**Product:** a small programmable wheeled robot for the desktop

**Who needs it**
- Schools and clubs teaching first coding need one robot per pair of pupils.
- Today they build from loose sensor and display modules like ours, and lose lessons to wiring.

**Goals**
- Drives, steers and turns on the spot.
- Measures distance ahead, notices obstacles on either side of its nose, and follows a dark line.
- Shows simple pictures on at least 100 dots, lights up and makes sounds.
- Takes programs by cable and commands by phone or infrared handset.
- Pupils can see and probe the working parts.

**Targets**
- Fits a 100 mm square, at most 100 mm high.
- Turns on the spot inside a 120 mm circle.
- At most 160 g, ready to run.
- At least 0.2 m/s on a full charge.
- Two hours of ordinary lesson use per charge.
- Carries 50 g of toy bricks; takes 50 N from a hand pressing bricks on.

**Must fit**
- Toy brick pins, 4.8 mm across at 8 mm pitch.
- The schools' micro USB cables, on 5 V, 0.5 A ports.

**Environment and rules**
- Indoors, on desks and smooth floors.
- EN IEC 62115 for electric toys: a reversed cell or a short must do no harm.
- A teacher replaces a worn cell or tyre with one screwdriver at most.

**Volume and cost**
- 10,000 a year.
- A cheap product: cost decides between workable answers. It should keep our existing lines busy before it needs new ones.

**Shop and suppliers**
- As usual for a module maker: press and sheet work, plastics and rubber moulding, turning and milling, board placement and test, printing for trials, casting and wire work from subcontractors, and catalogue distributors.

The designer's answer:

## What a lesson does to it

The robot weighs little, so driving loads are small. Hands set the hard cases: 50 N pressing bricks on, a wheel pulled off, a finger on a button. With 50 g of bricks I take 0.19 kg moving. Reaching 0.24 m/s in 0.3 s is 0.8 m/s²; with 5% rolling drag that needs 0.25 N at the floor.

## The boards are the chassis

A moulded tray with the electronics inside is the usual answer. In 1.5 mm ABS, 85 mm across with a 30 mm wall, it weighs about 21 g. That takes a 140 g robot just past the 160 g limit and hides what pupils should see. So the 1.6 mm FR4 boards carry everything and there is no shell.

A single deck loses the space over the wheels, which stand 10.4 mm above the lower deck. Two decks hold the cell below and the face, display and bricks above. Both are 85 mm across, joined by three bought nylon posts 30 mm long. That gap takes the 15 mm cell holder and two cable plugs reaching 9 mm each, with 12 mm left for the cable's fold.

The wheels sit in notches inside the deck's width. The axle is 8 mm behind centre, so the farthest corner, on a line sensor, sweeps a circle of about 102 mm.

## Two motors end to end

Two common toy gearmotors at about 29 g each would bring the robot to 179 g. The N20 size weighs 9.3 g and measures 12 by 10 mm in section. Two fit in line under the deck, with 9 mm between their cans.

Five gear stages give (32/12)⁴ × 33/11 = 152:1. At 133 rpm a 34 mm wheel runs at 0.24 m/s. Each wheel needs 0.25 × 17 / 2 = 2.1 mN·m, against 30 rated. There is no brake or encoder; the user trims unequal speeds in software.

A moulded ABS saddle clamps each motor against the deck with two screws. It stands 0.2 mm off the deck, so the screws squeeze the motor and not the saddle. Two ribs between the gearbox plates stop the motor sliding when a wheel is pushed on or pulled off.

## A wheel that comes off by hand

The shaft has a flat but no thread. A bore tight along all 9 mm would be hard to fit, and the shaft allows only 30 N of push. So the acetal hub slides on with 0.06 mm of play, and one land 1.5 mm long is 0.1 mm tight. Two slits let it spring. I estimate 21 N to fit or remove it, still to be tested. The flat carries the torque. A rubber tyre is stretched over a bead on the rim.

## A ball under the nose

A swivelling wheel has to swing round at each reversal and pushes the nose aside. A 12 mm steel ball rolls any way at once. It runs on four 3 mm balls in a nylon cup, whose 11.3 mm mouth keeps it in. A hard push drives the small balls outward, so a ring under the lid, 0.5 mm above the large ball, limits its rise. A 7 mm spacer brings the caster to the right height.

## Keeping the nose down

Nothing supports the tail, so weight must lie ahead of the axle. The cell gives 19 g × 24 mm = 4.5 N·mm, the caster ball 3.0, the transducers 1.4 and the bare decks about 2.5: some 11 N·mm together.

The button is 13 mm behind the axle. A 0.7 N type clicks at 9.1 N·mm, before the nose lifts; a 1.2 N type gives 15.6 and could lift it. Pressing on past 11 / 13 = 0.85 N lifts it too, so the tail needs a skid. Accelerating with bricks on takes about 0.19 × 0.8 × 43 = 6.5 N·mm. The controller must therefore ramp each wheel over 0.3 s between rest and full speed, and heavy loads belong ahead of the axle.

The two brick holes are therefore 15 mm ahead of it, between face and display. At the deck's side one wheel would take about 48 N of a 50 N press and the shaft's 1.2 mm inner journal would see about 730 MPa, so it might bend. There and at the front edge the robot could also tip. Where the holes are, the nearer wheel takes 50 × 27.2 / 42.5 / 2 + 50 × 4 / 70 = 19 N and the journal sees 730 × 19 / 48 = 290 MPa. One more hole at each end of the row would bring that to about 370. The gap is 10 mm deep at the deck, so only bricks 8 mm wide fit.

## Power

One 14500 lithium-ion cell holds 800 mAh. At 0.4 A that is 2.0 hours, but an aged cell at 80% capacity holds 640 mAh and lasts only 1.6. The controller therefore dims display and lamps until the average draw is 640 / 2 = 320 mA. An 18650 cell would last longer, but at about 45 g it takes the robot to 166 g.

The cell feeds the motor bridge directly and a 5 V step-up for logic and lights. That rail needs 0.5 A at most and gives 0.8 A. A 3 A fuse, a reversal transistor and a protection chip guard the cell, and the holder's guards keep a reversed cell off the plus pole. The charger takes 0.28 A from USB. A slide switch cuts everything else off. These chips and the controller aren't in the model yet and need board space.

## A face that measures

Two 40 kHz transducers 26 mm apart measure distance and look like eyes. Their board stands in a socket, so it can be pulled out and studied. Two 8 × 8 blocks give 128 dots; one would give only 64. Obstacle sensors sit under the upper rim, turned 43° outward, and line sensors hang on both sides of the caster.

One nine-way flat cable joins the decks. Two short leads serve each motor and hang to about 8 mm above the desk. No cable crosses a moving joint.

## How the pieces are made

The three boards suit the maker's own placement line. At 10,000 robots a year, moulding pays for the saddle, hub, cup, lid and spacer; the tyre is compression moulded. That is six tools; the plastic pieces have draft. Openings in the saddle and cup lean 3° where core meets cavity, so no slides are needed. Motors, posts, balls, screws, cell holder and connectors are catalogue parts.

## Assembly and service

The boards are soldered and tested first. Then come the motors in their saddles, wheels, caster, posts, cell, cable, upper deck and face. Every screw has a cross recess. With the face unplugged, three screws free the upper deck to reach the cell; a wheel pulls off by hand for a new tyre.

## Check against the brief

- **Size:** met, 85 × 85 × 88 mm (limit 100).
- **Turning circle:** met, about 102 mm of 120.
- **Mass:** met, 140 g of 160.
- **Speed:** met on a full charge, 0.24 m/s against 0.2. Near 3 V it falls to about 0.18.
- **Two hours:** to be tested; at 320 mA a new cell gives 800 / 320 = 2.5 hours by calculation and an aged one 640 / 320 = 2.0, with no margin. The running time and the dimmed pictures have to be tested.
- **50 g of bricks:** met with the ramp, by calculation: 6.5 N·mm against some 11.
- **50 N press:** to be tested; at the brick holes the shaft's journal sees about 290 MPa by calculation. Cold-drawn steel yields at about 400, but the grade of the bought shaft isn't known; its supplier must state it. A long brick must be pressed over the holes: 14 mm from the middle the journal reaches 400 MPa, and beyond 22 mm the robot tips. That far out the 50 N is thus missed: it needs a stronger shaft and side skids, or the buyer's answer on long bricks.
- **Brick pins:** met, two 4.9 mm holes 8 mm apart.
- **Dots:** met, 128 against 100.
- **Lights and sound:** met, two colour headlamps and a buzzer.
- **Distance and obstacle sensing:** to be tested.
- **Line following:** to be tested; the sensors are 14.5 mm above the floor. Such types see best within a few millimetres, so they may have to hang lower.
- **Phone and handset:** to be tested; the radio's antenna lies about 5 mm from the steel cell; if range suffers, it must move.
- **USB:** fit met, a micro type B socket; current met, 0.28 A from a 0.5 A port; programming by cable to be tested.
- **Open to view and probe:** met.
- **Service:** met for the cell, with one screwdriver; the pull that frees a wheel is to be tested.
- **EN IEC 62115:** to be tested. A reversed cell meets the guards, but a short across the holder's bare contacts bypasses the fuse: they need covers.
- **Cost:** not costed; parts and tools must be priced before release.

Open boards and a plugged-in face are also weak in a fall from a desk, which the brief doesn't set; the buyer must say what drop it should survive.

design.py (build123d, millimetres) builds the pieces and their assembly, and ends with product, the parts list, where each made piece names the folder of its shop programs. Its other words: bodies: what moves as one, the first standing still; joins: how the copies of a body hold; joints: a tree, each at 0 in the pose drawn; couples: gears, screws, belts and cables; rolls: how it runs on the floor; cables: drawn only; order: each copy with the way it comes from, and how far; show: about six seconds of the product at work; along: threaded on before the wire is fixed; in_place: wound, tied or threaded where it sits; yearly: how many are made in a year; spec: the ratings, loads, sizes and flows of such a product; drives: what moves each axis; tools: tool points with their payload; tolerances: datums, sizes and fits that matter, by piece. Part 1 of 2:

FILE: design.py
import math

from build123d import *

# The robot looks along -y; its left side is +x.

# Decks and height stack
DECK_D, BOARD_T = 85, 1.6
WHEEL_D = 34
AXLE_Y, AXLE_Z = 8, WHEEL_D / 2
MOTOR_W, MOTOR_H = 12, 10  # N20 section
POST_L = 30
LOWER_Z = AXLE_Z + MOTOR_H / 2
LOWER_TOP = LOWER_Z + BOARD_T
UPPER_Z = LOWER_TOP + POST_L
UPPER_TOP = UPPER_Z + BOARD_T
NOTCH_X, NOTCH_FRONT, NOTCH_REAR = 30.3, -12.4, 26
NOSE_TIP_R, TAIL_TIP_R, NOTCH_R = 3, 1, 0.6
M2, M2_CLEAR, M2_CORE = 2, 2.2, 1.6
BRICK_D, BRICK_RING, BRICK_PITCH = 4.9, 6.6, 8  # toy brick pins: 4.8 at 8 pitch
BRICK_Y = -7.3  # midway between the head socket and the display, inside the triangle of wheels and caster
SPARE_D, SPARE_RING = 3.2, 6
DRAFT, DEEP_DRAFT = 1, 0.7
SHUT_OFF_DRAFT = 3  # on the edges where a mould's core shuts on its cavity
PITCH = 2.54  # pin headers
LEAD, LEAD_HOLE, PIN, PIN_HOLE, TAIL = 0.5, 0.8, 0.64, 1, BOARD_T + 1
LEAD_LAND, SOLDER_H = 1.3, 0.8


def both(x, y):
    return [(x, y), (-x, y)]


def row(count, pitch):
    return [(k - (count - 1) / 2) * pitch for k in range(count)]


def polar(r, angle):
    return r * math.cos(math.radians(angle)), r * math.sin(math.radians(angle))


def spots(place, points):
    """Where points of a part's own xy plane lie once it is placed."""
    return [tuple((place * Pos(x, y)).position)[:2] for x, y in points]


POSTS = [*both(16.7, -27.8), (0, 27.5)]
BRICK_HOLES = both(BRICK_PITCH / 2, BRICK_Y)  # a wider row would overload the nearer wheel's shaft
SPARE_HOLES = [*both(33.8, -17.8), *both(17.8, 22.3)]

# Posts
POST_AF, POST_THREAD = 4, 7  # M2 in both ends

# Gearmotor: N20, in its own frame the gearbox's front lies on z = 0 and the shaft points to +z
MOTOR_X = 28.5
GEARBOX_L, CAN_L, CAN_WALL, CAP_L = 9, 15, 0.5, 1.2
PLATE_T, MID_PLATE_Z, PILLAR_D = 0.8, -5, 1.6
PILLARS = [(4.9, 3.9), (-4.9, -3.9)]
SHAFT_D, SHAFT_FLAT, SHAFT_L, FLAT_FROM = 3, 2.5, 10, 1  # N20 D shaft
MOUNT_D, MOUNT_APART = 1.6, 9  # N20 front threads, unused
BOSS_D, BOSS_H, JOURNAL_D, GEAR_PIN_D, ROTOR_SHAFT_D, RUN = 4, 0.7, 1.2, 0.8, 1, 0.04
MODULE, PINION, GEAR, LAST_PINION, LAST_GEAR = 0.15, 12, 32, 11, 33  # 1:152 in five stages
CENTRES = MODULE * (PINION + GEAR) / 2
PIN_A, PIN_B = polar(CENTRES, 135), polar(CENTRES, 195)
GEAR_T = 0.6
GEAR_PINS = [PIN_A, PIN_B, PIN_A, PIN_B]
GEAR_Z = [-8.1, -7.3, -6.5, -4.1]
GEAR_L = [1.5, 1.5, 3.1, 3.2]
OUTPUT_GEAR_Z = -2.8
MAGNET_Z, MAGNET_L, MAGNET_BORE, ARMATURE_D, ARMATURE_L = -19.5, 8, 8.2, 7.8, 6
COMMUTATOR_D, TAG_APART, TAG_L = 2.4, 8, 1.8
CAN_END = -GEARBOX_L - CAN_L

# Motor saddle, from the gearbox's front and the deck's underside
SADDLE_FROM, SADDLE_TO, SADDLE_WALL, SADDLE_PLAY = -18, -1.5, 1.5, 0.1
SADDLE_GAP = 0.2  # the saddle stands off the deck, so that its screws squeeze the motor
SADDLE_SCREW_X, SADDLE_SCREW_Y, SADDLE_SCREW_L, EAR_W, EAR_T = 14, 9.5, 8, 4.8, 7.5
SADDLE_PEG_X, SADDLE_PEG_Y, SADDLE_PEG_D, SADDLE_PEG_H, SADDLE_PEG_HOLE = 25.6, 6.95, 1.4, 1.2, 1.5
RIB_W, RIB_L, RIB_H, CHANNEL_R = 0.9, 6, 1, 0.6
SADDLE_SCREWS = [p for d in (-SADDLE_SCREW_Y, SADDLE_SCREW_Y) for p in both(SADDLE_SCREW_X, AXLE_Y + d)]
SADDLE_PEGS = [p for d in (-SADDLE_PEG_Y, SADDLE_PEG_Y) for p in both(SADDLE_PEG_X, AXLE_Y + d)]

# Wheels
TYRE_W, TYRE_EDGE_R, TREAD_RIBS, TREAD_GROOVE_W, TREAD_DEPTH = 7, 1.2, 80, 0.6, 0.3
RIM_D, RIM_W = 28.5, 7
BEAD_H, BEAD_W, TYRE_GRIP, TYRE_LEAD_IN = 0.7, 2, 0.8, 0.5
WINDOW_D, HUB_D, SPOKES, SPOKE_W, WINDOW_R, SLIT_W = 22.8, 7.6, 3, 2.8, 2.4, 1
HUB_BOSS_D, CORE_OUT_D, CORE_OUT_R, CORE_OUT_DEPTH = 6, 2.4, 11.4, 5.4
HUB_PLAY, HUB_GRIP, HUB_BAND = 0.06, 0.1, 0.07  # the D bore slides on the shaft, and only a short land in it is a press fit
HUB_RAMP_L, HUB_LAND_L = 0.7, 1.5  # from the bore's inner mouth
BACK_SLIT_L, BACK_SLIT_DEPTH = 4, 7  # from the inner side, so that the land's two halves spring
HUB_BORE, HUB_FLAT, HUB_LAND_D = SHAFT_D + HUB_PLAY, SHAFT_FLAT + HUB_PLAY, SHAFT_D - HUB_GRIP
WHEEL_OUT = SHAFT_L - RIM_W / 2
HUB_LAND_END = FLAT_FROM - WHEEL_OUT + HUB_RAMP_L + HUB_LAND_L
WHEEL_ANGLES = {"left": 143, "right": -55}

# Caster
CASTER_Y = -34.5
CASTER_SCREW_X = 8.25  # set out far enough to leave 1 of wall beside the ball's bore
BALL_D, SMALL_BALL_D, SMALL_BALL_ANGLE = 12, 3, 48
CUP_D, CUP_BOTTOM, CUP_TOP, CUP_EDGE_R = 15.5, 3.7, 14, 0.6
CUP_WINDOW_W = 2.4  # at the sill; the windows widen upward by the shut-off's draft
CUP_EAR_D, CUP_EAR_Z, CUP_EAR_OUT, EAR_BLEND = 5, 6, 10.5, 0.7
BALL_PLAY, POCKET_PLAY, CASTER_SCREW_L, PILOT_DEPTH = 0.12, 0.2, 16, 7
LID_T = 1
LID_PILOT_H, SPACER_BORE, PEG_D = 1.2, 10.4, 2.9
BALL_STOP_BORE, BALL_STOP_GAP = 4, 0.5  # a ring under the lid, clear of the large ball as it runs
BALL_STOP_Z = BALL_D / 2 + math.sqrt(BALL_D ** 2 - BALL_STOP_BORE ** 2) / 2 + BALL_STOP_GAP
SPACER_Z = CUP_TOP + LID_T
SMALL_BALL_RISE, SMALL_BALL_OUT = polar((BALL_D + SMALL_BALL_D) / 2, SMALL_BALL_ANGLE)
SMALL_BALL_Z = BALL_D / 2 + SMALL_BALL_RISE
SMALL_BALL_TURNS = [45, 135, 225, 315]
CASTER_SCREWS = both(CASTER_SCREW_X, CASTER_Y)

# Cell and holder
CELL_D, CELL_L, CELL_BUTTON_D, CELL_BUTTON_H = 14, 50, 5, 1  # size 14500
HOLDER_Y, HOLDER_L, HOLDER_W, HOLDER_H = -16.3, 57, 17, 15
HOLDER_FLOOR, HOLDER_SIDE, HOLDER_END, SIDE_H = 1, 1, 1.5, 7.5
SHOULDER_Z, CROWN_W, END_CHEEK = 12.4, 7, 1.3
CLIP_L, CLIP_H, CLIP_GAP = 19, 13.4, 12.4
END_SLOT_Y, END_SLOT_Z, END_SLOT_W, END_SLOT_H = -5.2, 4.2, 2, 5
HOLDER_PEG_X, HOLDER_PEG_D, HOLDER_PEG_HOLE = 20, 2, 2.2
CELL_Z = HOLDER_FLOOR + CELL_D / 2
CONTACT_T, CONTACT_D, CONTACT_TAIL_W, CONTACT_HOLE = 0.3, 7.4, 1.2, 1.6
CONTACT_X = HOLDER_L / 2 - HOLDER_END - CONTACT_T
EYELET_D, EYELET_HOLE, PETALS, PETAL_D, PETAL_T, RECESS_D, RECESS_DEPTH = 2.5, 2.6, 6, 5.4, 0.5, 6, 0.6
EYELET_HEAD_D, EYELET_CROWN_D, EYELET_HEAD_H = 4.6, 2.6, 0.6  # domed
GUARD_Y, GUARD_W, GUARD_PROUD, RAMP_W, RAMP_H = 4.4, 1, 0.4, 3, 2.8
SPRING_WIRE, SPRING_COILS, SPRING_BASE_D, SPRING_TIP_D, SPRING_FREE = 0.6, 2.5, 10, 5.8, 6.5  # conical, 1.25 N/mm and 0.04 ohm
CELL_PLUS_X = EYELET_HEAD_H - CONTACT_X
SPRING_L = CONTACT_X - CELL_PLUS_X - CELL_L
CONTACT_PINS = both(CONTACT_X + CONTACT_T / 2, HOLDER_Y)

# Face, about the middle between the transducers
FACE_Y, EYE_H, EYE_X = -17.6, 18.4, 13
BROW_H, BROW_END, CHEEK, JOWL, JAW, CHIN = 14.5, (26.4, 10.4), (31.1, 0), (27.6, -10.6), (14.4, -11.2), (9.6, -16.5)
BROW_R, JOWL_R, JAW_R = 4, 6, 1
CAN_D, CAN_H, CAN_MOUTH, CAN_EDGE_R, SCREEN_DEPTH = 16, 12, 12.6, 0.7, 4
MESH_PITCH, MESH_HOLE, MESH_T = 0.9, 0.6, 0.2
TRANSDUCER_PINS = [(0, -5), (0, 5)]
CRYSTAL_Y, CRYSTAL_L, CRYSTAL_W, CRYSTAL_H = 7.6, 11, 4.6, 3.6  # HC-49S
CRYSTAL_PINS = both(2.44, 0)
SOCKET_H, SOCKET_ROW_Y, HEADER_BAR = 8.5, FACE_Y + 1.5 * PITCH, 2.5
SOCKET_GRIP = 0.04
HEAD_PIN_Y = SOCKET_H + HEADER_BAR / 2 - EYE_H
HEAD_PINS = [(x, HEAD_PIN_Y) for x in row(4, PITCH)]
SOCKET_PINS = [(x, y) for y in (0, -PITCH) for x in row(4, PITCH)]

# Parts on the upper deck
MATRIX_W, MATRIX_H, MATRIX_Y, DOT_D, DOT_PITCH, MASK_T = 20.2, 6.2, 8, 1.9, 2.5, 0.3  # type 788AS: cathodes on the rows
MATRIX_PINS = [(x * side, -7.5 * side) for side in (1, -1) for x in row(8, DOT_PITCH)]
LAMP_X, LAMP_Y, LAMP_D, LAMP_L, LAMP_FLANGE_D, LAMP_FLANGE_L, LAMP_BEND = 22.8, -22.8, 8, 11, 9, 2, 1
LAMP_Z, LAMP_SPLAY = LAMP_FLANGE_D / 2 + 0.1, 2
LAMP_PINS = [(x, 0) for x in row(4, 1.8)]
SENSOR_L, SENSOR_W, SENSOR_H, SENSOR_RIB, SENSOR_EYES, SENSOR_EYE_D, SENSOR_BEND = 10, 5.6, 7.5, 0.3, 4.2, 3.2, 0.5
SENSOR_PINS = [(eye + d, 0) for eye in row(2, SENSOR_EYES) for d in row(2, 2.5)]
OBSTACLE_X, OBSTACLE_Y, OBSTACLE_ANGLE = 28.5, -16.8, 43

# Parts on the lower deck
LINE_X, LINE_Y = 13.7, -35
RECEIVER_AT, RECEIVER_D, RECEIVER_H, RECEIVER_FLANGE_D = (-24.3, -29), 5, 9, 6.2
RECEIVER_PINS = [(x, 0) for x in row(3, 1.8)]
RADIO_AT, RADIO_W, RADIO_L, RADIO_T = (-22.9, 6), 13, 26, 0.8
RADIO_LANDS, ANTENNA_L = [1.5 + y for y in row(9, 1.5)], 7.5  # the antenna is printed on the end toward -y
RADIO_PASSIVES = [(-4.8, y) for y in (-3.6, -1.6, 2.6, 4.6, 6.6)] + [(x, 9.6) for x in row(4, 1.6)] + [(x, -2.6) for x in (0.6, 2.2)]
LIGHT_SENSOR_AT, CHIP_1206 = (0, -27.9), (3.2, 1.6, 1.1)
THERMISTOR_AT, CHIP_0603 = (8.4, -6.6), (1.6, 0.8, 0.8)  # beside the cell
BUZZER_AT, BUZZER_D, BUZZER_H = (25.3, -3), 9, 5.5
BUZZER_PINS = both(2, 0)
SWITCH_R, SWITCH_ANGLE, SWITCH_L, SWITCH_W, SWITCH_H, SWITCH_TRAVEL = 37, 115, 12.7, 5.8, 6.4, 4
LEVER_L, LEVER_W, LEVER_H = 4, 3, 4
SWITCH_PINS, SWITCH_HOLE = [(x, 0) for x in row(3, 4.7)], 1.4
BUTTON_AT, BUTTON_ANGLE, BUTTON_L, BUTTON_W, BUTTON_H, BUTTON_TRAVEL = (25.2, 21), 120, 6, 3.5, 2.6, 0.25
KEY_L, KEY_W, KEY_H = 2.9, 1.4, 0.9
USB_ANGLE, USB_L, USB_W, USB_H, USB_WALL = 66, 5.6, 7.5, 2.45, 0.3  # micro USB type B: mouth 6.9 x 1.85
USB_FLARE, USB_LATCH_X = 0.6, 2.1
USB_LEGS = [*both(3.6, -2), *both(3.6, -4.8)]

# Keyed headers: ways, pitch, length, depth, height
CABLE_HEADER, CABLE_Y = (9, 2.5, 24.9, 5.7, 7), 22  # JST XH
MOTOR_HEADER, MOTOR_HEADER_X, MOTOR_HEADER_Y = (2, 2, 5.9, 4.5, 6), 4.4, -3.5  # JST PH
PORT_HEADER, PORT_Y = (4, 2, 9.9, 4.5, 6), 37  # JST PH
HEADER_WALL, HEADER_FLOOR, PLUG_PROUD = 0.7, 1.8, 2
CORE_D, LEAD_D = 1.1, 0.9

UP, DOWN = (Align.CENTER, Align.CENTER, Align.MIN), (Align.CENTER, Align.CENTER, Align.MAX)
OVER = Rot(0, 180, 0)


def header_pins(header):
    return [(x, 0) for x in row(*header[:2])]


# Places
LEFT_MOTOR = Location(Plane((MOTOR_X, AXLE_Y, AXLE_Z), x_dir=(0, 1, 0), z_dir=(1, 0, 0)))
RIGHT_MOTOR = Location(Plane((-MOTOR_X, AXLE_Y, AXLE_Z), x_dir=(0, -1, 0), z_dir=(-1, 0, 0)))
MOTORS = {"left": LEFT_MOTOR, "right": RIGHT_MOTOR}
SADDLES = [Pos(MOTOR_X, AXLE_Y, LOWER_Z), Pos(-MOTOR_X, AXLE_Y, LOWER_Z) * Rot(0, 0, 180)]
CASTER = Pos(0, CASTER_Y, 0)
HOLDER = Pos(0, HOLDER_Y, LOWER_TOP)
HOLDER_ENDS = [HOLDER * Location(Plane((s * CONTACT_X, 0, CELL_Z), x_dir=(0, s, 0), z_dir=(s, 0, 0))) for s in (1, -1)]
FACE = Pos(0, FACE_Y, UPPER_TOP + EYE_H) * Rot(90, 0, 0)
EYES = [Pos(x, y, BOARD_T) for x, y in both(EYE_X, 0)]
CRYSTAL = Pos(0, CRYSTAL_Y, BOARD_T)
SOCKET = Pos(0, SOCKET_ROW_Y, UPPER_TOP)
MATRICES = [Pos(x, y, UPPER_TOP) for x, y in both(MATRIX_W / 2, MATRIX_Y)]
LAMPS = [Pos(s * LAMP_X, LAMP_Y, UPPER_TOP) * Rot(0, 0, s * LAMP_SPLAY) for s in (1, -1)]
OBSTACLE_SENSORS = [Pos(s * OBSTACLE_X, OBSTACLE_Y, UPPER_Z) * Rot(0, 0, s * OBSTACLE_ANGLE) * OVER for s in (1, -1)]
LINE_SENSORS = [Pos(x, y, LOWER_Z) * Rot(0, 0, 90) * OVER for x, y in both(LINE_X, LINE_Y)]
LYING = Pos(0, -SENSOR_BEND, SENSOR_W / 2) * Rot(90, 0, 0)
RECEIVER = Pos(*RECEIVER_AT, LOWER_TOP)
RADIO = Pos(*RADIO_AT, LOWER_TOP)
BUZZER = Pos(*BUZZER_AT, LOWER_TOP)
SWITCH = Pos(*polar(SWITCH_R, SWITCH_ANGLE), LOWER_TOP) * Rot(0, 0, SWITCH_ANGLE + 90)
BUTTON = Pos(*BUTTON_AT, LOWER_TOP) * Rot(0, 0, BUTTON_ANGLE)
USB = Pos(*polar(DECK_D / 2, USB_ANGLE), LOWER_TOP) * Rot(0, 0, USB_ANGLE - 90)
CABLE_HEADERS = [Pos(0, CABLE_Y, LOWER_TOP), Pos(0, CABLE_Y, UPPER_Z) * OVER]
MOTOR_HEADERS = [Pos(x, y, LOWER_Z) * OVER for x, y in both(MOTOR_HEADER_X, MOTOR_HEADER_Y)]
PORT = Pos(0, PORT_Y, LOWER_Z) * OVER

# Holes for leads: diameter, places
LOWER_LEAD_HOLES = [
    (LEAD_HOLE, [p for place in LINE_SENSORS for p in spots(place, SENSOR_PINS)]),
    (LEAD_HOLE, spots(RECEIVER, RECEIVER_PINS) + spots(BUZZER, BUZZER_PINS) + spots(PORT, header_pins(PORT_HEADER)) + spots(USB, USB_LEGS)),
    (LEAD_HOLE, [p for place in MOTOR_HEADERS for p in spots(place, header_pins(MOTOR_HEADER))]),
    (PIN_HOLE, spots(CABLE_HEADERS[0], header_pins(CABLE_HEADER))),
    (SWITCH_HOLE, spots(SWITCH, SWITCH_PINS)),
    (CONTACT_HOLE, CONTACT_PINS)]
UPPER_LEAD_HOLES = [
    (LEAD_HOLE, [p for places, pins in ((OBSTACLE_SENSORS, SENSOR_PINS), (LAMPS, LAMP_PINS), (MATRICES, MATRIX_PINS)) for place in places for p in spots(place, pins)]),
    (PIN_HOLE, spots(CABLE_HEADERS[1], header_pins(CABLE_HEADER)) + spots(SOCKET, SOCKET_PINS))]
FACE_LEAD_HOLES = [(PIN_HOLE, HEAD_PINS + [p for eye in EYES for p in spots(eye, TRANSDUCER_PINS)]), (LEAD_HOLE, spots(CRYSTAL, CRYSTAL_PINS))]
LOWER_SCREW_HOLES = POSTS + SADDLE_SCREWS + CASTER_SCREWS
LOWER_PEG_HOLES = [(HOLDER_PEG_HOLE, both(HOLDER_PEG_X, HOLDER_Y)), (SADDLE_PEG_HOLE, SADDLE_PEGS)]


# Boards

def lower_outline():
    with BuildSketch() as outline:
        Circle(DECK_D / 2)
        with Locations(*both(NOTCH_X + DECK_D / 4, (NOTCH_FRONT + NOTCH_REAR) / 2)):
            Rectangle(DECK_D / 2, NOTCH_REAR - NOTCH_FRONT, mode=Mode.SUBTRACT)  # wheel notches
        fillet([v for v in outline.vertices() if abs(abs(v.X) - NOTCH_X) < 0.01], NOTCH_R)
        fillet([v for v in outline.vertices() if abs(v.X) > NOTCH_X + 1 and v.Y < 0], NOSE_TIP_R)
        fillet([v for v in outline.vertices() if abs(v.X) > NOTCH_X + 1 and v.Y > 0], TAIL_TIP_R)
    return outline.sketch


def upper_outline():
    with BuildSketch() as outline:
        Circle(DECK_D / 2)
    return outline.sketch


def face_outline():
    flip = lambda p: (-p[0], p[1])
    with BuildSketch() as outline:
        with BuildLine():
            ThreePointArc(flip(BROW_END), (0, BROW_H), BROW_END)
            for side in (tuple, flip):
                ThreePointArc(side(BROW_END), side(CHEEK), side(JOWL))
                Polyline(side(JOWL), side(JAW), side(CHIN))
            Line(CHIN, flip(CHIN))
        make_face()
        for corner, radius in ((BROW_END, BROW_R), (JOWL, JOWL_R), (JAW, JAW_R)):
            fillet([v for v in outline.vertices() if math.dist((abs(v.X), v.Y), corner) < 0.01], radius)
    return outline.sketch


def board(outline, holes):
    with BuildPart() as bare:
        extrude(outline, BOARD_T, dir=(0, 0, 1))
        with BuildSketch():
            for d, places in holes:
                with Locations(*places):
                    Circle(d / 2)
        extrude(amount=BOARD_T, mode=Mode.SUBTRACT)
    return bare.part


def make_lower_deck():
    return board(lower_outline(), [(M2_CLEAR, LOWER_SCREW_HOLES), *LOWER_PEG_HOLES, (SPARE_D, SPARE_HOLES), *LOWER_LEAD_HOLES])


def make_upper_deck():
    return board(upper_outline(), [(M2_CLEAR, POSTS), (BRICK_D, BRICK_HOLES), *UPPER_LEAD_HOLES])


def make_face_board():
    return board(face_outline(), FACE_LEAD_HOLES)


# Mouldings

def wheel_windows():
    with BuildSketch() as windows:
        Circle(WINDOW_D / 2)
        Circle(HUB_D / 2, mode=Mode.SUBTRACT)
        with PolarLocations(WINDOW_D / 4, SPOKES, start_angle=180):
            Rectangle(WINDOW_D / 2 + 1, SPOKE_W, mode=Mode.SUBTRACT)
        fillet(windows.vertices(), WINDOW_R)
    return windows.sketch


def hub_bore():
    """The D bore for the N20 shaft: a slow ramp leads onto the land that grips, and the flat drives."""
    mouth, end = FLAT_FROM - WHEEL_OUT, RIM_W / 2
    with BuildPart() as bore:
        with BuildSketch(Plane.XZ):
            land = [(HUB_LAND_D / 2, mouth + HUB_RAMP_L), (HUB_LAND_D / 2, HUB_LAND_END)]
            Polygon((0, mouth), (HUB_BORE / 2, mouth), *land, (HUB_BORE / 2, HUB_LAND_END), (HUB_BORE / 2, end), (0, end), align=None)
        revolve(axis=Axis.Z)
        split(bisect_by=Plane.YZ.offset(HUB_BORE / 2 - HUB_FLAT))
    return bore.part


def make_wheel_hub():
    half, boss = RIM_W / 2, WHEEL_OUT - FLAT_FROM
    lean = math.tan(math.radians(DRAFT))
    windows, bore = wheel_windows(), hub_bore()
    with BuildPart() as hub:
        with BuildSketch(Plane.XZ):
            rim = [(RIM_D / 2 - half * lean, half), (RIM_D / 2, BEAD_W / 2), (RIM_D / 2 + BEAD_H, BEAD_W / 4)]
            Polygon((0, -boss), (HUB_BOSS_D / 2 - 0.1, -boss), (HUB_BOSS_D / 2, -half), *[(r, -z) for r, z in rim], *rim[::-1], (0, half), align=None)
        revolve(axis=Axis.Z)
        for way in (1, -1):
            extrude(windows, half, dir=(0, 0, way), taper=-DRAFT, mode=Mode.SUBTRACT)
        with Locations((0, 0, -half)), PolarLocations(CORE_OUT_R, SPOKES, start_angle=180):  # cored out where the spokes meet the rim
            Cone(CORE_OUT_D / 2, CORE_OUT_D / 2 - 0.1, CORE_OUT_DEPTH, align=UP, mode=Mode.SUBTRACT)
        add(bore, mode=Mode.SUBTRACT)
        chamfer(hub.faces().sort_by(Axis.Z)[0].inner_wires()[0].edges(), 0.3)
        with BuildSketch(Plane.YZ):  # slit
            slit = [(SLIT_W / 2 + boss * lean, -boss), (SLIT_W / 2, 0), (SLIT_W / 2 + half * lean, half)]
            Polygon(*slit, *[(-y, z) for y, z in slit[::-1]], align=None)
        extrude(amount=HUB_D / 2 + 1, mode=Mode.SUBTRACT)
        with BuildSketch(Plane.XY.offset(BACK_SLIT_DEPTH - boss)):  # blind slit behind the flat, into the spoke
            SlotCenterPoint((-BACK_SLIT_L / 2, 0), (0, 0), SLIT_W)
        extrude(amount=-BACK_SLIT_DEPTH, taper=-DEEP_DRAFT, mode=Mode.SUBTRACT)
    return hub.part


def make_tyre():
    with BuildPart() as tyre:
        with BuildSketch(Plane.XZ) as section:
            bore = (RIM_D - TYRE_GRIP) / 2
            seat = [(bore + TYRE_LEAD_IN, TYRE_W / 2), (bore, TYRE_W / 2 - TYRE_LEAD_IN), (bore, BEAD_W / 2), (bore + BEAD_H, BEAD_W / 4)]
            Polygon((WHEEL_D / 2, -TYRE_W / 2), (WHEEL_D / 2, TYRE_W / 2), *seat, *[(r, -z) for r, z in seat[::-1]], align=None)
            fillet(section.vertices().group_by(Axis.X)[-1], TYRE_EDGE_R)
        revolve(axis=Axis.Z)
        with BuildSketch():
            with PolarLocations(WHEEL_D / 2 - TREAD_DEPTH + TREAD_GROOVE_W / 2, TREAD_RIBS, start_angle=180 / TREAD_RIBS):
                Circle(TREAD_GROOVE_W / 2 + 0.02)
        extrude(amount=TYRE_W, both=True, mode=Mode.SUBTRACT)
    return tyre.part


def saddle_span():
    """The room between the saddle's two open ends, which lean in toward its floor."""
    with BuildPart() as span:
        with BuildSketch(Plane.XZ):
            depth = MOTOR_H + SADDLE_WALL
            inset = (depth - SADDLE_GAP) * math.tan(math.radians(SHUT_OFF_DRAFT))
            Polygon((SADDLE_FROM + inset, -depth), (SADDLE_TO - inset, -depth), (SADDLE_TO, -SADDLE_GAP), (SADDLE_FROM, -SADDLE_GAP), align=None)
        extrude(amount=MOTOR_W, both=True)
    return span.part


def saddle_channel():
    """The room for the motor, running past both ends of the saddle."""
    with BuildPart() as channel:
        with BuildSketch(Plane.YZ.offset(SADDLE_FROM - 1)) as section:
            foot = MOTOR_W / 2 + SADDLE_PLAY
            mouth = foot + MOTOR_H * math.tan(math.radians(DEEP_DRAFT))
            Polygon((-foot, -MOTOR_H), (foot, -MOTOR_H), (mouth, 0), (-mouth, 0), align=None)
            fillet([v for v in section.vertices() if v.Y < -1], CHANNEL_R)
        extrude(amount=SADDLE_TO - SADDLE_FROM + 2)
    return channel.part


def make_motor_saddle():
    ear_x = SADDLE_SCREW_X - MOTOR_X
    screws = [(ear_x, y) for y in (-SADDLE_SCREW_Y, SADDLE_SCREW_Y)]
    span, channel = saddle_span(), saddle_channel()
    with BuildPart() as saddle:
        with BuildSketch(Plane.XY.offset(-SADDLE_GAP)):
            with Locations(((SADDLE_FROM + SADDLE_TO) / 2, 0)):
                Rectangle(SADDLE_TO - SADDLE_FROM, MOTOR_W + 2 * (SADDLE_WALL + 2 * SADDLE_PLAY))
        extrude(amount=SADDLE_GAP - MOTOR_H - SADDLE_WALL, taper=DEEP_DRAFT)
        fillet(saddle.faces().sort_by(Axis.Z)[0].edges().filter_by(Axis.X), SADDLE_WALL)
        add(span, mode=Mode.INTERSECT)
        with BuildSketch(Plane.XY.offset(-SADDLE_GAP)):
            with Locations((ear_x, 0)):
                SlotCenterToCenter(2 * SADDLE_SCREW_Y, EAR_W, rotation=90)
        extrude(amount=SADDLE_GAP - EAR_T, taper=DRAFT)
        add(channel, mode=Mode.SUBTRACT)
        with BuildSketch(Plane.XY.offset(-MOTOR_H)):  # ribs between the gearbox's plates
            with Locations((PLATE_T - GEARBOX_L + SADDLE_PLAY + RIB_W / 2, 0), (MID_PLATE_Z - SADDLE_PLAY - RIB_W / 2, 0)):
                Rectangle(RIB_W, RIB_L)
        extrude(amount=RIB_H, taper=5)
        with Locations(*[(x, y, -SADDLE_GAP) for x, y in screws]):  # pilot holes for the tapping screws
            Cylinder(M2_CORE / 2, EAR_T, align=DOWN, mode=Mode.SUBTRACT)
            Cone(M2_CORE / 2, M2_CLEAR / 2, 0.4, align=DOWN, mode=Mode.SUBTRACT)
        with Locations(*[(SADDLE_PEG_X - MOTOR_X, y, -SADDLE_GAP) for y in (-SADDLE_PEG_Y, SADDLE_PEG_Y)]):  # pegs that find their holes in the deck
            Cylinder(SADDLE_PEG_D / 2, SADDLE_PEG_H - 0.3, align=UP)
            with Locations((0, 0, SADDLE_PEG_H - 0.3)):
                Cone(SADDLE_PEG_D / 2, SADDLE_PEG_D / 2 - 0.2, 0.3, align=UP)
    return saddle.part


def caster_ears(z):
    with BuildSketch(Plane.XY.offset(z)) as ears:
        SlotOverall(2 * CUP_EAR_OUT, CUP_EAR_D)
    return ears.sketch


def ear_roots(part):
    """The four upright edges in which the ears meet the barrel."""
    return [e for e in part.edges() if abs(e.tangent_at(0.5).Z) > 0.9 and abs(abs(e.center().Y) - CUP_EAR_D / 2) < 0.3 and abs(e.center().X) < CASTER_SCREW_X]


def caster_room():
    """The cup's inside: a bore that narrows to a spherical lip under the ball's equator."""
    seat = BALL_D / 2 + BALL_PLAY
    lip = math.sqrt(seat ** 2 - (BALL_D / 2 - CUP_BOTTOM) ** 2)
    with BuildPart() as room:
        with BuildSketch(Plane.XZ):
            with BuildLine():
                Polyline((lip, CUP_BOTTOM), (0, CUP_BOTTOM), (0, CUP_TOP), (seat + 0.09, CUP_TOP), (seat, BALL_D / 2))
                RadiusArc((seat, BALL_D / 2), (lip, CUP_BOTTOM), seat)
            make_face()
        revolve(axis=Axis.Z)
    return room.part


def caster_pockets():
    """The four pockets of the small balls, each with a window too narrow to let its ball out."""
    floor = SMALL_BALL_Z - SMALL_BALL_D / 2 - POCKET_PLAY
    with BuildPart() as pockets:
        with BuildSketch(Plane.XY.offset(floor)):
            with PolarLocations(SMALL_BALL_OUT, len(SMALL_BALL_TURNS), start_angle=SMALL_BALL_TURNS[0]):
                Circle((SMALL_BALL_D + POCKET_PLAY) / 2)
        extrude(amount=CUP_TOP - floor, taper=-DEEP_DRAFT)
        with BuildSketch(Plane.XY.offset(floor)):
            with PolarLocations(SMALL_BALL_OUT, len(SMALL_BALL_TURNS), start_angle=SMALL_BALL_TURNS[0]):
                Rectangle(SMALL_BALL_D, CUP_WINDOW_W, align=(Align.MIN, Align.CENTER))
        extrude(amount=CUP_TOP - floor, taper=-SHUT_OFF_DRAFT)
    return pockets.part


def make_caster_cup():
    ears, room, pockets = caster_ears(CUP_TOP), caster_room(), caster_pockets()
    with BuildPart() as cup:
        with BuildSketch(Plane.XY.offset(CUP_TOP)):
            Circle(CUP_D / 2)
        extrude(amount=CUP_BOTTOM - CUP_TOP, taper=DEEP_DRAFT)
        fillet(cup.edges().sort_by(Axis.Z)[0], CUP_EDGE_R)
        extrude(ears, CUP_EAR_Z - CUP_TOP, taper=DEEP_DRAFT)
        fillet(ear_roots(cup), EAR_BLEND)
        add(room, mode=Mode.SUBTRACT)
        add(pockets, mode=Mode.SUBTRACT)
        with Locations(*[(x, y, CUP_TOP) for x, y in both(CASTER_SCREW_X, 0)]):
            Cylinder(M2_CORE / 2, PILOT_DEPTH, align=DOWN, mode=Mode.SUBTRACT)
    return cup.part


def make_caster_lid():
    ears = caster_ears(CUP_TOP)
    with BuildPart() as lid:
        with BuildSketch(Plane.XY.offset(CUP_TOP)):
            Circle(CUP_D / 2)
        extrude(amount=LID_T, taper=DRAFT)
        extrude(ears, LID_T, taper=DRAFT)
        fillet(ear_roots(lid), EAR_BLEND)
        with BuildSketch(Plane.XY.offset(SPACER_Z)):  # pilot for the spacer
            Circle(SPACER_BORE / 2 - 0.1)
            Circle(SPACER_BORE / 2 - 0.1 - LID_T, mode=Mode.SUBTRACT)
        extrude(amount=LID_PILOT_H, taper=5)
        with BuildSketch(Plane.XY.offset(CUP_TOP)):  # pegs that the small balls run on
            with PolarLocations(SMALL_BALL_OUT, len(SMALL_BALL_TURNS), start_angle=SMALL_BALL_TURNS[0]):
                Circle(PEG_D / 2)
        extrude(amount=SMALL_BALL_Z + SMALL_BALL_D / 2 - CUP_TOP, taper=5)
        with BuildSketch(Plane.XY.offset(BALL_STOP_Z)):  # stops the large ball before it can wedge the small ones out through their windows
            Circle(BALL_STOP_BORE / 2 + LID_T)
            Circle(BALL_STOP_BORE / 2, mode=Mode.SUBTRACT)
        extrude(amount=CUP_TOP - BALL_STOP_Z, taper=-DRAFT)
        with Locations(*[(x, y, CUP_TOP) for x, y in both(CASTER_SCREW_X, 0)]):
            Cylinder(M2_CLEAR / 2, LID_T, align=UP, mode=Mode.SUBTRACT)
    return lid.part


def make_caster_spacer():
    height, ears = LOWER_Z - SPACER_Z, caster_ears(0)
    with BuildPart() as spacer:
        with BuildSketch():
            Circle(CUP_D / 2)
        extrude(amount=height, taper=DEEP_DRAFT)
        extrude(ears, height, taper=DEEP_DRAFT)
        fillet(ear_roots(spacer), EAR_BLEND)
        Cone(SPACER_BORE / 2, SPACER_BORE / 2 - 0.1, height, align=UP, mode=Mode.SUBTRACT)
        with Locations(*both(CASTER_SCREW_X, 0)):
            Cylinder(M2_CLEAR / 2, height, align=UP, mode=Mode.SUBTRACT)
    return spacer.part


# Cell holder: one bought unit, with its plus end toward -x

def make_cell_holder():
    lean = math.tan(math.radians(DEEP_DRAFT))
    outer, inner, wall = HOLDER_W / 2, HOLDER_W / 2 - HOLDER_SIDE, HOLDER_L / 2 - HOLDER_END
    rise = math.sqrt((CELL_D / 2 + 0.02) ** 2 - (CLIP_GAP / 2) ** 2)
    pole = CONTACT_T + EYELET_HEAD_H
    with BuildPart() as holder:
        with BuildSketch(Plane.YZ) as end:
            half = [(outer, 0), (outer - SHOULDER_Z * lean, SHOULDER_Z), (CROWN_W / 2, HOLDER_H)]
            Polygon(*half, *[(-y, z) for y, z in half[::-1]], align=None)
            fillet([v for v in end.vertices() if v.Y > 1], 1.5)
        extrude(amount=HOLDER_L / 2, both=True)
        with Locations((0, 0, SIDE_H)):  # the sides are low between the end walls' cheeks
            Box(2 * (wall - END_CHEEK), HOLDER_W, HOLDER_H, align=UP, mode=Mode.SUBTRACT)
        with Locations((0, 0, HOLDER_FLOOR)):
            Box(2 * wall, 2 * inner, HOLDER_H, align=UP, mode=Mode.SUBTRACT)
        with BuildPart(mode=Mode.PRIVATE) as clip:  # the floor is unbroken under the clips, which stiffens them
            with BuildSketch(Plane.YZ):
                with BuildLine():
                    root, crest = (outer - SIDE_H * lean, SIDE_H), (CLIP_GAP / 2 + 0.8, CLIP_H)
                    Polyline(root, (inner, SIDE_H), (inner - 0.1, CELL_Z + rise / 2), (CLIP_GAP / 2, CELL_Z + rise), (CLIP_GAP / 2, CELL_Z + rise + 0.5), crest)
                    TangentArc(root, crest, tangent=(-lean, 1))
                make_face()
            extrude(amount=CLIP_L / 2, both=True)
            with BuildSketch(Plane.XZ) as front:
                with Locations((0, SIDE_H)):
                    Trapezoid(CLIP_L, CLIP_H - SIDE_H, 90 - 2 * DRAFT, align=(Align.CENTER, Align.MIN))
                fillet(front.vertices().group_by(Axis.Y)[-1], 1.5)
            extrude(amount=HOLDER_W, both=True, mode=Mode.INTERSECT)
        add(clip.part)
        add(clip.part, rotation=(0, 0, 180))
        with BuildSketch(Plane.YZ):
            with Locations((0, CELL_Z)):
                Circle(EYELET_HOLE / 2)
            with Locations((END_SLOT_Y, END_SLOT_Z)):
                SlotOverall(END_SLOT_H, END_SLOT_W, rotation=90)
        extrude(amount=HOLDER_L, both=True, mode=Mode.SUBTRACT)
        for y in (-GUARD_Y, GUARD_Y):  # two guards stand proud of the plus pole, so that a cell's flat end cannot reach it
            with BuildSketch(Plane.XZ.offset(y)):
                tip, top = pole + GUARD_PROUD - wall, HOLDER_H - 0.8
                Polygon((-wall, HOLDER_FLOOR), (tip, HOLDER_FLOOR), (tip, top - RAMP_H), (-wall, top), align=None)
            extrude(amount=GUARD_W / 2, both=True)
        with BuildSketch(Plane.XZ):  # a ramp leads the cell's button onto the pole
            foot = CELL_Z + CONTACT_D / 2 + 0.1
            Polygon((-wall, foot), (pole - wall, foot), (-wall, foot + RAMP_H), align=None)
        extrude(amount=RAMP_W / 2, both=True)
        with Locations(*[(x, y, CELL_Z) for x, y in both(HOLDER_L / 2, 0)]):  # the eyelets' petals lie sunk
            Cylinder(RECESS_D / 2, 2 * RECESS_DEPTH, rotation=(0, 90, 0), mode=Mode.SUBTRACT)
        with Locations(*both(wall - 0.55, 0)):  # ways for the contacts' tails
            Box(1.1, CONTACT_TAIL_W + 0.4, HOLDER_FLOOR, align=UP, mode=Mode.SUBTRACT)
        with Locations(*both(HOLDER_PEG_X, 0)):
            Cone(HOLDER_PEG_D / 2 - 0.15, HOLDER_PEG_D / 2, BOARD_T - 0.1, align=DOWN)
    return holder.part


def make_cell_contact():
    with BuildPart() as contact:
        with BuildSketch():
            Circle(CONTACT_D / 2)
            SlotCenterPoint((0, -(CELL_Z + TAIL - CONTACT_TAIL_W / 2) / 2), (0, 0), CONTACT_TAIL_W)
            Circle(EYELET_HOLE / 2, mode=Mode.SUBTRACT)
        extrude(amount=CONTACT_T)
    return contact.part


def eyelet(under_head):
    """From the contact's face on z = 0 out through the end wall; under_head is the room for a spring's eye."""
    grip, bore = CONTACT_T + HOLDER_END - RECESS_DEPTH, EYELET_D / 2 - 0.3
    rim, crown = (EYELET_HEAD_D / 2, -under_head), (EYELET_CROWN_D / 2, -under_head - EYELET_HEAD_H)
    with BuildPart() as body:
        with BuildSketch(Plane.XZ) as section:
            with BuildLine():
                Polyline(crown, (0, crown[1]), (0, 0), (bore, 0), (bore, grip + PETAL_T), (PETAL_D / 2, grip + PETAL_T), (PETAL_D / 2, grip), (EYELET_D / 2, grip), (EYELET_D / 2, rim[1]), rim)
                TangentArc(crown, rim, tangent=(1, 0))
            make_face()
            fillet(section.vertices().group_by(Axis.Y)[-1], 0.8 * PETAL_T)
        revolve(axis=Axis.Z)
        with BuildSketch(Plane.XY.offset(grip)):  # the rolled end is split into petals
            with PolarLocations(bore + 0.1, PETALS):
                Polygon((0, 0), (PETAL_D / 2, -0.6), (PETAL_D / 2, 0.6), align=None)
        extrude(amount=PETAL_T, mode=Mode.SUBTRACT)
    return body.part


def make_eyelet():
    return eyelet(0)


def make_spring_eyelet():
    return eyelet(SPRING_WIRE)


def make_cell_spring():
    """As fitted: an eye that the eyelet's head clamps on the contact, a flat turn out to the base, and a cone of coils to the cell."""
    eye, base, tip = (EYELET_HOLE + SPRING_WIRE) / 2, (SPRING_BASE_D - SPRING_WIRE) / 2, (SPRING_TIP_D - SPRING_WIRE) / 2
    low, high = SPRING_WIRE / 2, SPRING_L - SPRING_WIRE / 2
    stages = [(0.75, eye, eye, low, low), (0.75, eye, base, low, low), (SPRING_COILS, base, tip, low, high), (0.5, tip, tip, high, high)]
    points, angle = [(eye, 0, -low)], 0
    for turns, r0, r1, z0, z1 in stages:
        count = round(12 * turns)
        points += [(*polar(r0 + (r1 - r0) * k / count, angle + 30 * k), -z0 - (z1 - z0) * k / count) for k in range(1, count + 1)]
        angle += 360 * turns
    with BuildPart() as spring:
        with BuildLine() as coil:
            wire = Spline(points)
        with BuildSketch(Plane(wire @ 0, z_dir=wire % 0)):
            Circle(SPRING_WIRE / 2)
        sweep(path=coil.line)
    return spring.part


# Gearmotor

def teeth(count, z):
    r = MODULE * count / 2
    flank = [(r - 1.25 * MODULE, 0.7 * MODULE), (r, 0.68 * MODULE), (r + MODULE, 0.22 * MODULE)]
    tooth = [(radius, -half) for radius, half in flank] + flank[::-1]
    with BuildSketch(Plane.XY.offset(z)) as wheel:
        Polygon(*[polar(radius, 360 * k / count + math.degrees(half / radius)) for k in range(count) for radius, half in tooth], align=None)
    return wheel.sketch


def can_section(z, inset=0):
    with BuildSketch(Plane.XY.offset(z)) as section:
        Circle(MOTOR_W / 2 - inset)
        Rectangle(MOTOR_W + 1, MOTOR_H - 2 * inset, mode=Mode.INTERSECT)
    return section.sketch


def make_gearbox_frame():
    with BuildPart() as frame:
        for z in (-PLATE_T, MID_PLATE_Z, -GEARBOX_L):
            with BuildSketch(Plane.XY.offset(z)):
                RectangleRounded(MOTOR_W, MOTOR_H, 0.6)
                if z == MID_PLATE_Z:
                    with Locations(PIN_A):
                        Circle(MODULE * (PINION / 2 + 2), mode=Mode.SUBTRACT)
                Circle({-PLATE_T: SHAFT_D + RUN, MID_PLATE_Z: JOURNAL_D + RUN, -GEARBOX_L: MODULE * (PINION + 4)}[z] / 2, mode=Mode.SUBTRACT)
            extrude(amount=PLATE_T)
        with BuildSketch(Plane.XY.offset(-GEARBOX_L)):
            with Locations(*PILLARS):
                Circle(PILLAR_D / 2)
            with Locations(PIN_A, PIN_B):
                Circle(GEAR_PIN_D / 2)
        extrude(amount=GEARBOX_L)
        with BuildSketch():
            Circle(BOSS_D / 2)
            Circle((SHAFT_D + RUN) / 2, mode=Mode.SUBTRACT)
        extrude(amount=BOSS_H)
        with Locations(*both(MOUNT_APART / 2, 0)):
            Cylinder(MOUNT_D / 2, PLATE_T, align=DOWN, mode=Mode.SUBTRACT)
    return frame.part


def cluster_gear(pinion, length):
    wheel, leaves = teeth(GEAR, 0), teeth(pinion, GEAR_T)
    with BuildPart() as gear:
        extrude(wheel, GEAR_T)
        extrude(leaves, length - GEAR_T)
        Cylinder((GEAR_PIN_D + RUN) / 2, length, align=UP, mode=Mode.SUBTRACT)
    return gear.part


def make_first_gear():
    return cluster_gear(PINION, GEAR_L[0])


def make_second_gear():
    return cluster_gear(PINION, GEAR_L[1])


def make_third_gear():
    return cluster_gear(PINION, GEAR_L[2])


def make_fourth_gear():
    return cluster_gear(LAST_PINION, GEAR_L[3])


def make_output_shaft():
    wheel = teeth(LAST_GEAR, OUTPUT_GEAR_Z)
    with BuildPart() as shaft:
        with Locations((0, 0, OUTPUT_GEAR_Z)):
            Cylinder(SHAFT_D / 2, SHAFT_L - OUTPUT_GEAR_Z, align=UP)
            Cylinder(JOURNAL_D / 2, OUTPUT_GEAR_Z - MID_PLATE_Z, align=DOWN)
        chamfer(shaft.edges().sort_by(Axis.Z)[-1], 0.3)
        extrude(wheel, -OUTPUT_GEAR_Z - PLATE_T - 0.1)
        with Locations((SHAFT_D / 2 - SHAFT_FLAT, 0, FLAT_FROM)):
            Box(SHAFT_D, SHAFT_D, SHAFT_L, align=(Align.MAX, Align.CENTER, Align.MIN), mode=Mode.SUBTRACT)
    return shaft.part


def make_motor_can():
    outside, inside = can_section(-GEARBOX_L), can_section(-GEARBOX_L - CAN_WALL, CAN_WALL)
    with BuildPart() as can:
        extrude(outside, CAP_L - CAN_L)
        extrude(inside, -CAN_L, mode=Mode.SUBTRACT)
        with Locations((0, 0, -GEARBOX_L)):
            Cylinder(BOSS_D / 2, 1.6, align=DOWN)  # sintered bush
            Cylinder((ROTOR_SHAFT_D + RUN) / 2, 1.6, align=DOWN, mode=Mode.SUBTRACT)
    return can.part


def make_motor_magnet():
    with BuildPart() as magnet:
        with BuildSketch(Plane.XY.offset(MAGNET_Z)):
            Circle(MOTOR_W / 2 - CAN_WALL)
            Circle(MAGNET_BORE / 2, mode=Mode.SUBTRACT)
            Polygon((0, 0), polar(MOTOR_W, -52), polar(MOTOR_W, 52), align=None, mode=Mode.INTERSECT)
        extrude(amount=MAGNET_L)
    return magnet.part


def make_motor_end_cap():
    outside = can_section(CAN_END)
    with BuildPart() as cap:
        extrude(outside, CAP_L)
        with Locations((0, 0, CAN_END)):
            Cylinder(BOSS_D / 2 + 0.5, 1, align=DOWN)  # rear bush
            Cylinder((ROTOR_SHAFT_D + RUN) / 2, CAP_L, align=UP, mode=Mode.SUBTRACT)
        with Locations(*[(x, y, CAN_END) for x, y in both(TAG_APART / 2, 0)]):
            Box(0.3, 1.5, TAG_L, align=DOWN)  # solder tags
        with Locations(*[(x, y, CAN_END + CAP_L) for x, y in both(COMMUTATOR_D / 2 + 0.12, 0)]):
            Box(0.2, 4, 1.6, align=UP)  # brushes
    return cap.part

def make_motor_rotor():
    pinion = teeth(PINION, PLATE_T / 2 - GEARBOX_L)
    stack = MAGNET_Z + (MAGNET_L - ARMATURE_L) / 2
    with BuildPart() as rotor:
        with Locations((0, 0, CAN_END + 0.1)):
            Cylinder(ROTOR_SHAFT_D / 2, CAN_L + PLATE_T / 2, align=UP)
        extrude(pinion, GEAR_Z[0] + GEAR_T + GEARBOX_L - PLATE_T / 2)
        with BuildSketch(Plane.XY.offset(stack)):  # three pole shoes
            Circle(ARMATURE_D / 2)
            Circle(ARMATURE_D / 2 - 0.7, mode=Mode.SUBTRACT)
            with PolarLocations(ARMATURE_D / 2, 3, start_angle=60):
                Rectangle(2, 1.2, mode=Mode.SUBTRACT)
            with PolarLocations(ARMATURE_D / 4 - 0.2, 3):
                Rectangle(ARMATURE_D / 2 - 0.3, 1.1)
        extrude(amount=ARMATURE_L)
        with BuildSketch(Plane.XY.offset(stack - 1)):  # windings
            with PolarLocations(1.8, 3):
                Rectangle(1.7, 2.8)
        extrude(amount=ARMATURE_L + 2)
        with Locations((0, 0, CAN_END + CAP_L + 0.1)):
            Cylinder(COMMUTATOR_D / 2, 2.4, align=UP)
    return rotor.part


def train_angles(wheel_angle):
    """The turn of each cluster gear and of the rotor at which their teeth mesh, from the output back."""
    at, count, angle, angles = (0, 0), LAST_GEAR, wheel_angle, []
    for pin, pinion in zip([*GEAR_PINS[::-1], (0, 0)], (LAST_PINION, PINION, PINION, PINION, PINION)):
        line = math.degrees(math.atan2(pin[1] - at[1], pin[0] - at[0]))
        angle = line + 180 + 180 / pinion - (angle - line) * count / pinion
        at, count, angles = pin, GEAR, [angle, *angles]
    return angles


def gear_places(stage):
    return [MOTORS[side] * Pos(*GEAR_PINS[stage], GEAR_Z[stage]) * Rot(0, 0, train_angles(angle)[stage + 1]) for side, angle in WHEEL_ANGLES.items()]


# Other bought parts

def tails(places, d=LEAD):
    with BuildPart() as leads:
        with Locations(*places):
            Cylinder(d / 2, TAIL, align=DOWN)
    return leads.part


def make_cell():
    with BuildPart() as cell:
        with Locations((0, 0, CELL_BUTTON_H)):
            Cylinder(CELL_D / 2, CELL_L - CELL_BUTTON_H, align=UP)
        fillet(cell.edges().filter_by(GeomType.CIRCLE), 0.6)
        with Locations((0, 0, CELL_BUTTON_H + 2.6)):
            Torus(CELL_D / 2 + 0.4, 0.8, mode=Mode.SUBTRACT)  # crimp
        with Locations((0, 0, CELL_BUTTON_H)):  # the sleeve's lip round the insulating ring
            Cylinder(CELL_D / 2 - 1.6, 0.2, align=UP, mode=Mode.SUBTRACT)
        Cylinder(CELL_BUTTON_D / 2, CELL_BUTTON_H + 0.2, align=UP)
        fillet(cell.edges().sort_by(Axis.Z)[0], 0.3)
    return cell.part


def make_post():
    with BuildPart() as post:
        with BuildSketch():
            RegularPolygon(POST_AF / 2, 6, major_radius=False)
        extrude(amount=POST_L)
        for end in (Plane.XY, Plane((0, 0, POST_L), z_dir=(0, 0, -1))):
            with Locations(end):
                Cylinder(M2 / 2, POST_THREAD, align=UP, mode=Mode.SUBTRACT)
                Cone(M2 / 2 + 0.2, M2 / 2, 0.2, align=UP, mode=Mode.SUBTRACT)
    return post.part


def make_transducer():
    pins = tails(TRANSDUCER_PINS, LEAD_HOLE)
    with BuildPart() as can:
        Cylinder(CAN_D / 2, CAN_H, align=UP)
        fillet(can.edges().filter_by(GeomType.CIRCLE), CAN_EDGE_R)
        with Locations((0, 0, 2)):
            Cylinder(CAN_MOUTH / 2, CAN_H, align=UP, mode=Mode.SUBTRACT)
            Cylinder(1, 2.5, align=UP)  # piezo disc on its stem, and the cone
        with Locations((0, 0, 4)):
            Cylinder(4, 0.5, align=UP)
            Cone(0.5, 3.4, 2.5, align=UP)
        add(pins)
    return can.part


def make_transducer_screen():
    reach = CAN_MOUTH / 2 - MESH_PITCH
    grid = row(2 * round(reach / MESH_PITCH) + 1, MESH_PITCH)
    with BuildPart() as screen:
        with BuildSketch(Plane.XY.offset(CAN_H - SCREEN_DEPTH)):
            Circle(CAN_MOUTH / 2)
            with Locations(*[(x, y) for x in grid for y in grid if math.hypot(x, y) < reach]):
                Rectangle(MESH_HOLE, MESH_HOLE, mode=Mode.SUBTRACT)
        extrude(amount=MESH_T)
        with BuildSketch(Plane.XY.offset(2)):
            Circle(CAN_MOUTH / 2)
            Circle(CAN_MOUTH / 2 - MESH_T, mode=Mode.SUBTRACT)
        extrude(amount=CAN_H - 2.1)
    return screen.part


def make_crystal():
    pins = tails(CRYSTAL_PINS)
    with BuildPart() as crystal:
        with BuildSketch():
            SlotOverall(CRYSTAL_L - 1, CRYSTAL_W - 1)
        extrude(amount=CRYSTAL_H)
        fillet(crystal.edges().group_by(Axis.Z)[-1], 0.4)
        with BuildSketch():
            SlotOverall(CRYSTAL_L, CRYSTAL_W)
        extrude(amount=0.6)
        add(pins)
    return crystal.part


def make_head_plug():
    out, seat = SOCKET_ROW_Y - FACE_Y, SOCKET_H - EYE_H
    with BuildPart() as plug:
        with Locations(*HEAD_PINS):
            with Locations((0, 0, -out - PIN / 2)):
                Box(PIN, PIN, out + PIN / 2 + BOARD_T + 0.6, align=UP)
            with Locations((0, 0, -out)):
                Box(PIN, HEAD_PIN_Y - seat + 6, PIN, align=(Align.CENTER, Align.MAX, Align.CENTER))
        with Locations((0, seat, 0)):
            Box(4 * PITCH, HEADER_BAR, HEADER_BAR, align=(Align.CENTER, Align.MIN, Align.MAX))
    return plug.part


def make_head_socket():
    pins = tails(SOCKET_PINS, PIN)
    with BuildPart() as socket:
        with Locations((0, -PITCH / 2)):
            Box(4 * PITCH + 0.4, 2 * PITCH - 0.1, SOCKET_H, align=UP)
        with Locations(*[(x, y, SOCKET_H) for x, y in SOCKET_PINS]):
            Box(PIN - SOCKET_GRIP, PIN - SOCKET_GRIP, 6.5, align=DOWN, mode=Mode.SUBTRACT)
            Cone(PIN / 2, PIN + 0.2, 0.5, align=DOWN, mode=Mode.SUBTRACT)
        add(pins)
    return socket.part


def make_matrix_block():
    pins = tails(MATRIX_PINS)
    with BuildPart() as block:
        Box(MATRIX_W, MATRIX_W, MATRIX_H - MASK_T, align=UP)
        with BuildSketch(Plane.XY.offset(MATRIX_H - MASK_T)):
            with GridLocations(DOT_PITCH, DOT_PITCH, 8, 8):
                Circle(DOT_D / 2)
        extrude(amount=MASK_T / 3)
        with Locations((0, 0, 0)):
            Box(MATRIX_W - 1.6, MATRIX_W - 7, 2, align=UP, mode=Mode.SUBTRACT)
        add(pins)
    return block.part


def make_matrix_mask():
    with BuildPart() as mask:
        with BuildSketch(Plane.XY.offset(MATRIX_H - MASK_T)):  # the face that screens each dot from the next
            Rectangle(MATRIX_W, MATRIX_W)
            with GridLocations(DOT_PITCH, DOT_PITCH, 8, 8):
                Circle(DOT_D / 2, mode=Mode.SUBTRACT)
        extrude(amount=MASK_T)
    return mask.part


def bent_leads(places, height, reach):
    """Leads that rise from a board and turn toward -y into their part."""
    with BuildPart() as leads:
        with Locations(*places):
            with Locations((0, 0, -TAIL)):
                Box(LEAD, LEAD, TAIL + height + LEAD / 2, align=UP)
            with Locations((0, 0, height)):
                Box(LEAD, reach, LEAD, align=(Align.CENTER, Align.MAX, Align.CENTER))
        with Locations((0, -reach, height)):
            Box(places[-1][0] - places[0][0] + LEAD, LEAD, LEAD)
    return leads.part


def make_headlamp_leads():
    return bent_leads(LAMP_PINS, LAMP_Z, LAMP_BEND + 2)


def make_headlamp():
    leads = make_headlamp_leads()
    with BuildPart() as lamp:
        with BuildSketch(Plane.XY.offset(LAMP_Z)):
            with BuildLine():
                flange, dome, tip = -LAMP_BEND - LAMP_FLANGE_L, LAMP_D / 2 - LAMP_BEND - LAMP_L, -LAMP_BEND - LAMP_L
                Polyline((0, tip), (0, -LAMP_BEND), (LAMP_FLANGE_D / 2, -LAMP_BEND), (LAMP_FLANGE_D / 2, flange), (LAMP_D / 2, flange), (LAMP_D / 2, dome))
                RadiusArc((LAMP_D / 2, dome), (0, tip), LAMP_D / 2)
            make_face()
        revolve(axis=Axis((0, 0, LAMP_Z), (0, 1, 0)))
        add(leads, mode=Mode.SUBTRACT)
    return lamp.part


def make_infrared_sensor():
    with BuildPart() as sensor:
        Box(SENSOR_L, SENSOR_W - 2 * SENSOR_RIB, SENSOR_H, align=UP)
        with Locations(*both(SENSOR_L / 2 - 0.5, 0)):
            Box(1, SENSOR_W, SENSOR_H, align=UP)
        with Locations(*[(x, 0, SENSOR_H) for x in row(2, SENSOR_EYES)]):
            Cylinder(SENSOR_EYE_D / 2, 2, align=DOWN, mode=Mode.SUBTRACT)
        with Locations(*[(x, 0, SENSOR_H - 2) for x in row(2, SENSOR_EYES)]):
            Sphere(SENSOR_EYE_D / 2 - 0.2)  # lenses of the sender and the receiver
        Box(SENSOR_PINS[-1][0] - SENSOR_PINS[0][0] + LEAD, LEAD, 1 + LEAD / 2, align=UP, mode=Mode.SUBTRACT)
    return sensor.part


def make_obstacle_sensor_leads():
    return bent_leads(SENSOR_PINS, SENSOR_W / 2, SENSOR_BEND + 1)


def make_line_sensor_leads():
    with BuildPart() as leads:
        with Locations(*[(x, y, 1) for x, y in SENSOR_PINS]):
            Box(LEAD, LEAD, TAIL + 1, align=DOWN)
        with Locations((0, 0, 1)):
            Box(SENSOR_PINS[-1][0] - SENSOR_PINS[0][0] + LEAD, LEAD, LEAD)
    return leads.part


def make_solder_joint():
    with BuildPart() as joint:
        Cone(LEAD_LAND / 2, LEAD_HOLE / 2, SOLDER_H, align=UP)
        Box(LEAD, LEAD, SOLDER_H, align=UP, mode=Mode.SUBTRACT)
    return joint.part


def make_light_sensor():
    length, width, height = CHIP_1206
    with BuildPart() as sensor:
        Box(length, width, height / 2, align=UP)
        with BuildSketch(Plane.XY.offset(height / 2)):  # the clear cap over the chip
            Rectangle(length - 1, width)
        extrude(amount=height / 2, taper=8)
    return sensor.part


def make_thermistor():
    with BuildPart() as chip:
        Box(*CHIP_0603, align=UP)
    return chip.part


def make_infrared_receiver():
    pins = tails(RECEIVER_PINS)
    with BuildPart() as receiver:
        Cylinder(RECEIVER_D / 2, RECEIVER_H, align=UP)
        fillet(receiver.edges().sort_by(Axis.Z)[-1], RECEIVER_D / 2 - 0.05)
        Cylinder(RECEIVER_FLANGE_D / 2, 1.2, align=UP)
        add(pins)
    return receiver.part


def make_radio_module():
    with BuildPart() as module:
        with BuildSketch():
            Rectangle(RADIO_W, RADIO_L)
            with Locations(*[p for y in RADIO_LANDS for p in both(RADIO_W / 2, y)]):
                Circle(0.35, mode=Mode.SUBTRACT)  # half holes that are soldered
        extrude(amount=RADIO_T)
    return module.part


def make_radio_chip():
    with BuildPart() as chip:
        with Locations((-0.5, 4.6, RADIO_T)):
            Box(6, 6, 0.9, align=UP)
    return chip.part


def make_radio_crystal():
    with BuildPart() as crystal:
        with Locations((-2.6, -2.6, RADIO_T)):
            Box(2.5, 3.2, 0.8, align=UP)
    return crystal.part


def make_radio_capacitor():
    with BuildPart() as chip:
        with Locations((0, 0, RADIO_T)):
            Box(0.5, 1, 0.5, align=UP)
    return chip.part


def make_buzzer():
    pins = tails(BUZZER_PINS)
    with BuildPart() as buzzer:
        Cylinder(BUZZER_D / 2, BUZZER_H, align=UP)
        fillet(buzzer.edges().sort_by(Axis.Z)[-1], 0.5)
        with Locations((0, 0, BUZZER_H)):
            Hole(1, 1.5)
        add(pins)
    return buzzer.part


def make_power_switch():
    with BuildPart() as body:
        Box(SWITCH_L, SWITCH_W, SWITCH_H, align=UP)
        with Locations((0, 0, SWITCH_H)):
            Box(LEVER_L + SWITCH_TRAVEL + 0.1, LEVER_W + 0.2, 1, align=DOWN, mode=Mode.SUBTRACT)
        with Locations(*SWITCH_PINS):
            Box(1.1, 0.4, TAIL, align=DOWN)
    return body.part


def make_switch_lever():
    with BuildPart() as lever:
        with Locations((-SWITCH_TRAVEL / 2, 0, SWITCH_H - 0.95)):
            Box(LEVER_L, LEVER_W, LEVER_H + 0.95, align=UP)
        chamfer(lever.edges().group_by(Axis.Z)[-1], 0.4)
    return lever.part


def make_button():
    with BuildPart() as body:
        Box(BUTTON_L, BUTTON_W, BUTTON_H, align=UP)
        Box(BUTTON_L + 2.4, 0.7, 0.2, align=UP)  # solder tags
        with Locations((0, 0, BUTTON_H)):
            Box(KEY_L + 0.1, KEY_W + 0.1, KEY_H + BUTTON_TRAVEL, align=DOWN, mode=Mode.SUBTRACT)
    return body.part


def make_button_key():
    with BuildPart() as key:
        with Locations((0, 0, BUTTON_H)):
            Box(KEY_L, KEY_W, 2 * KEY_H)
    return key.part
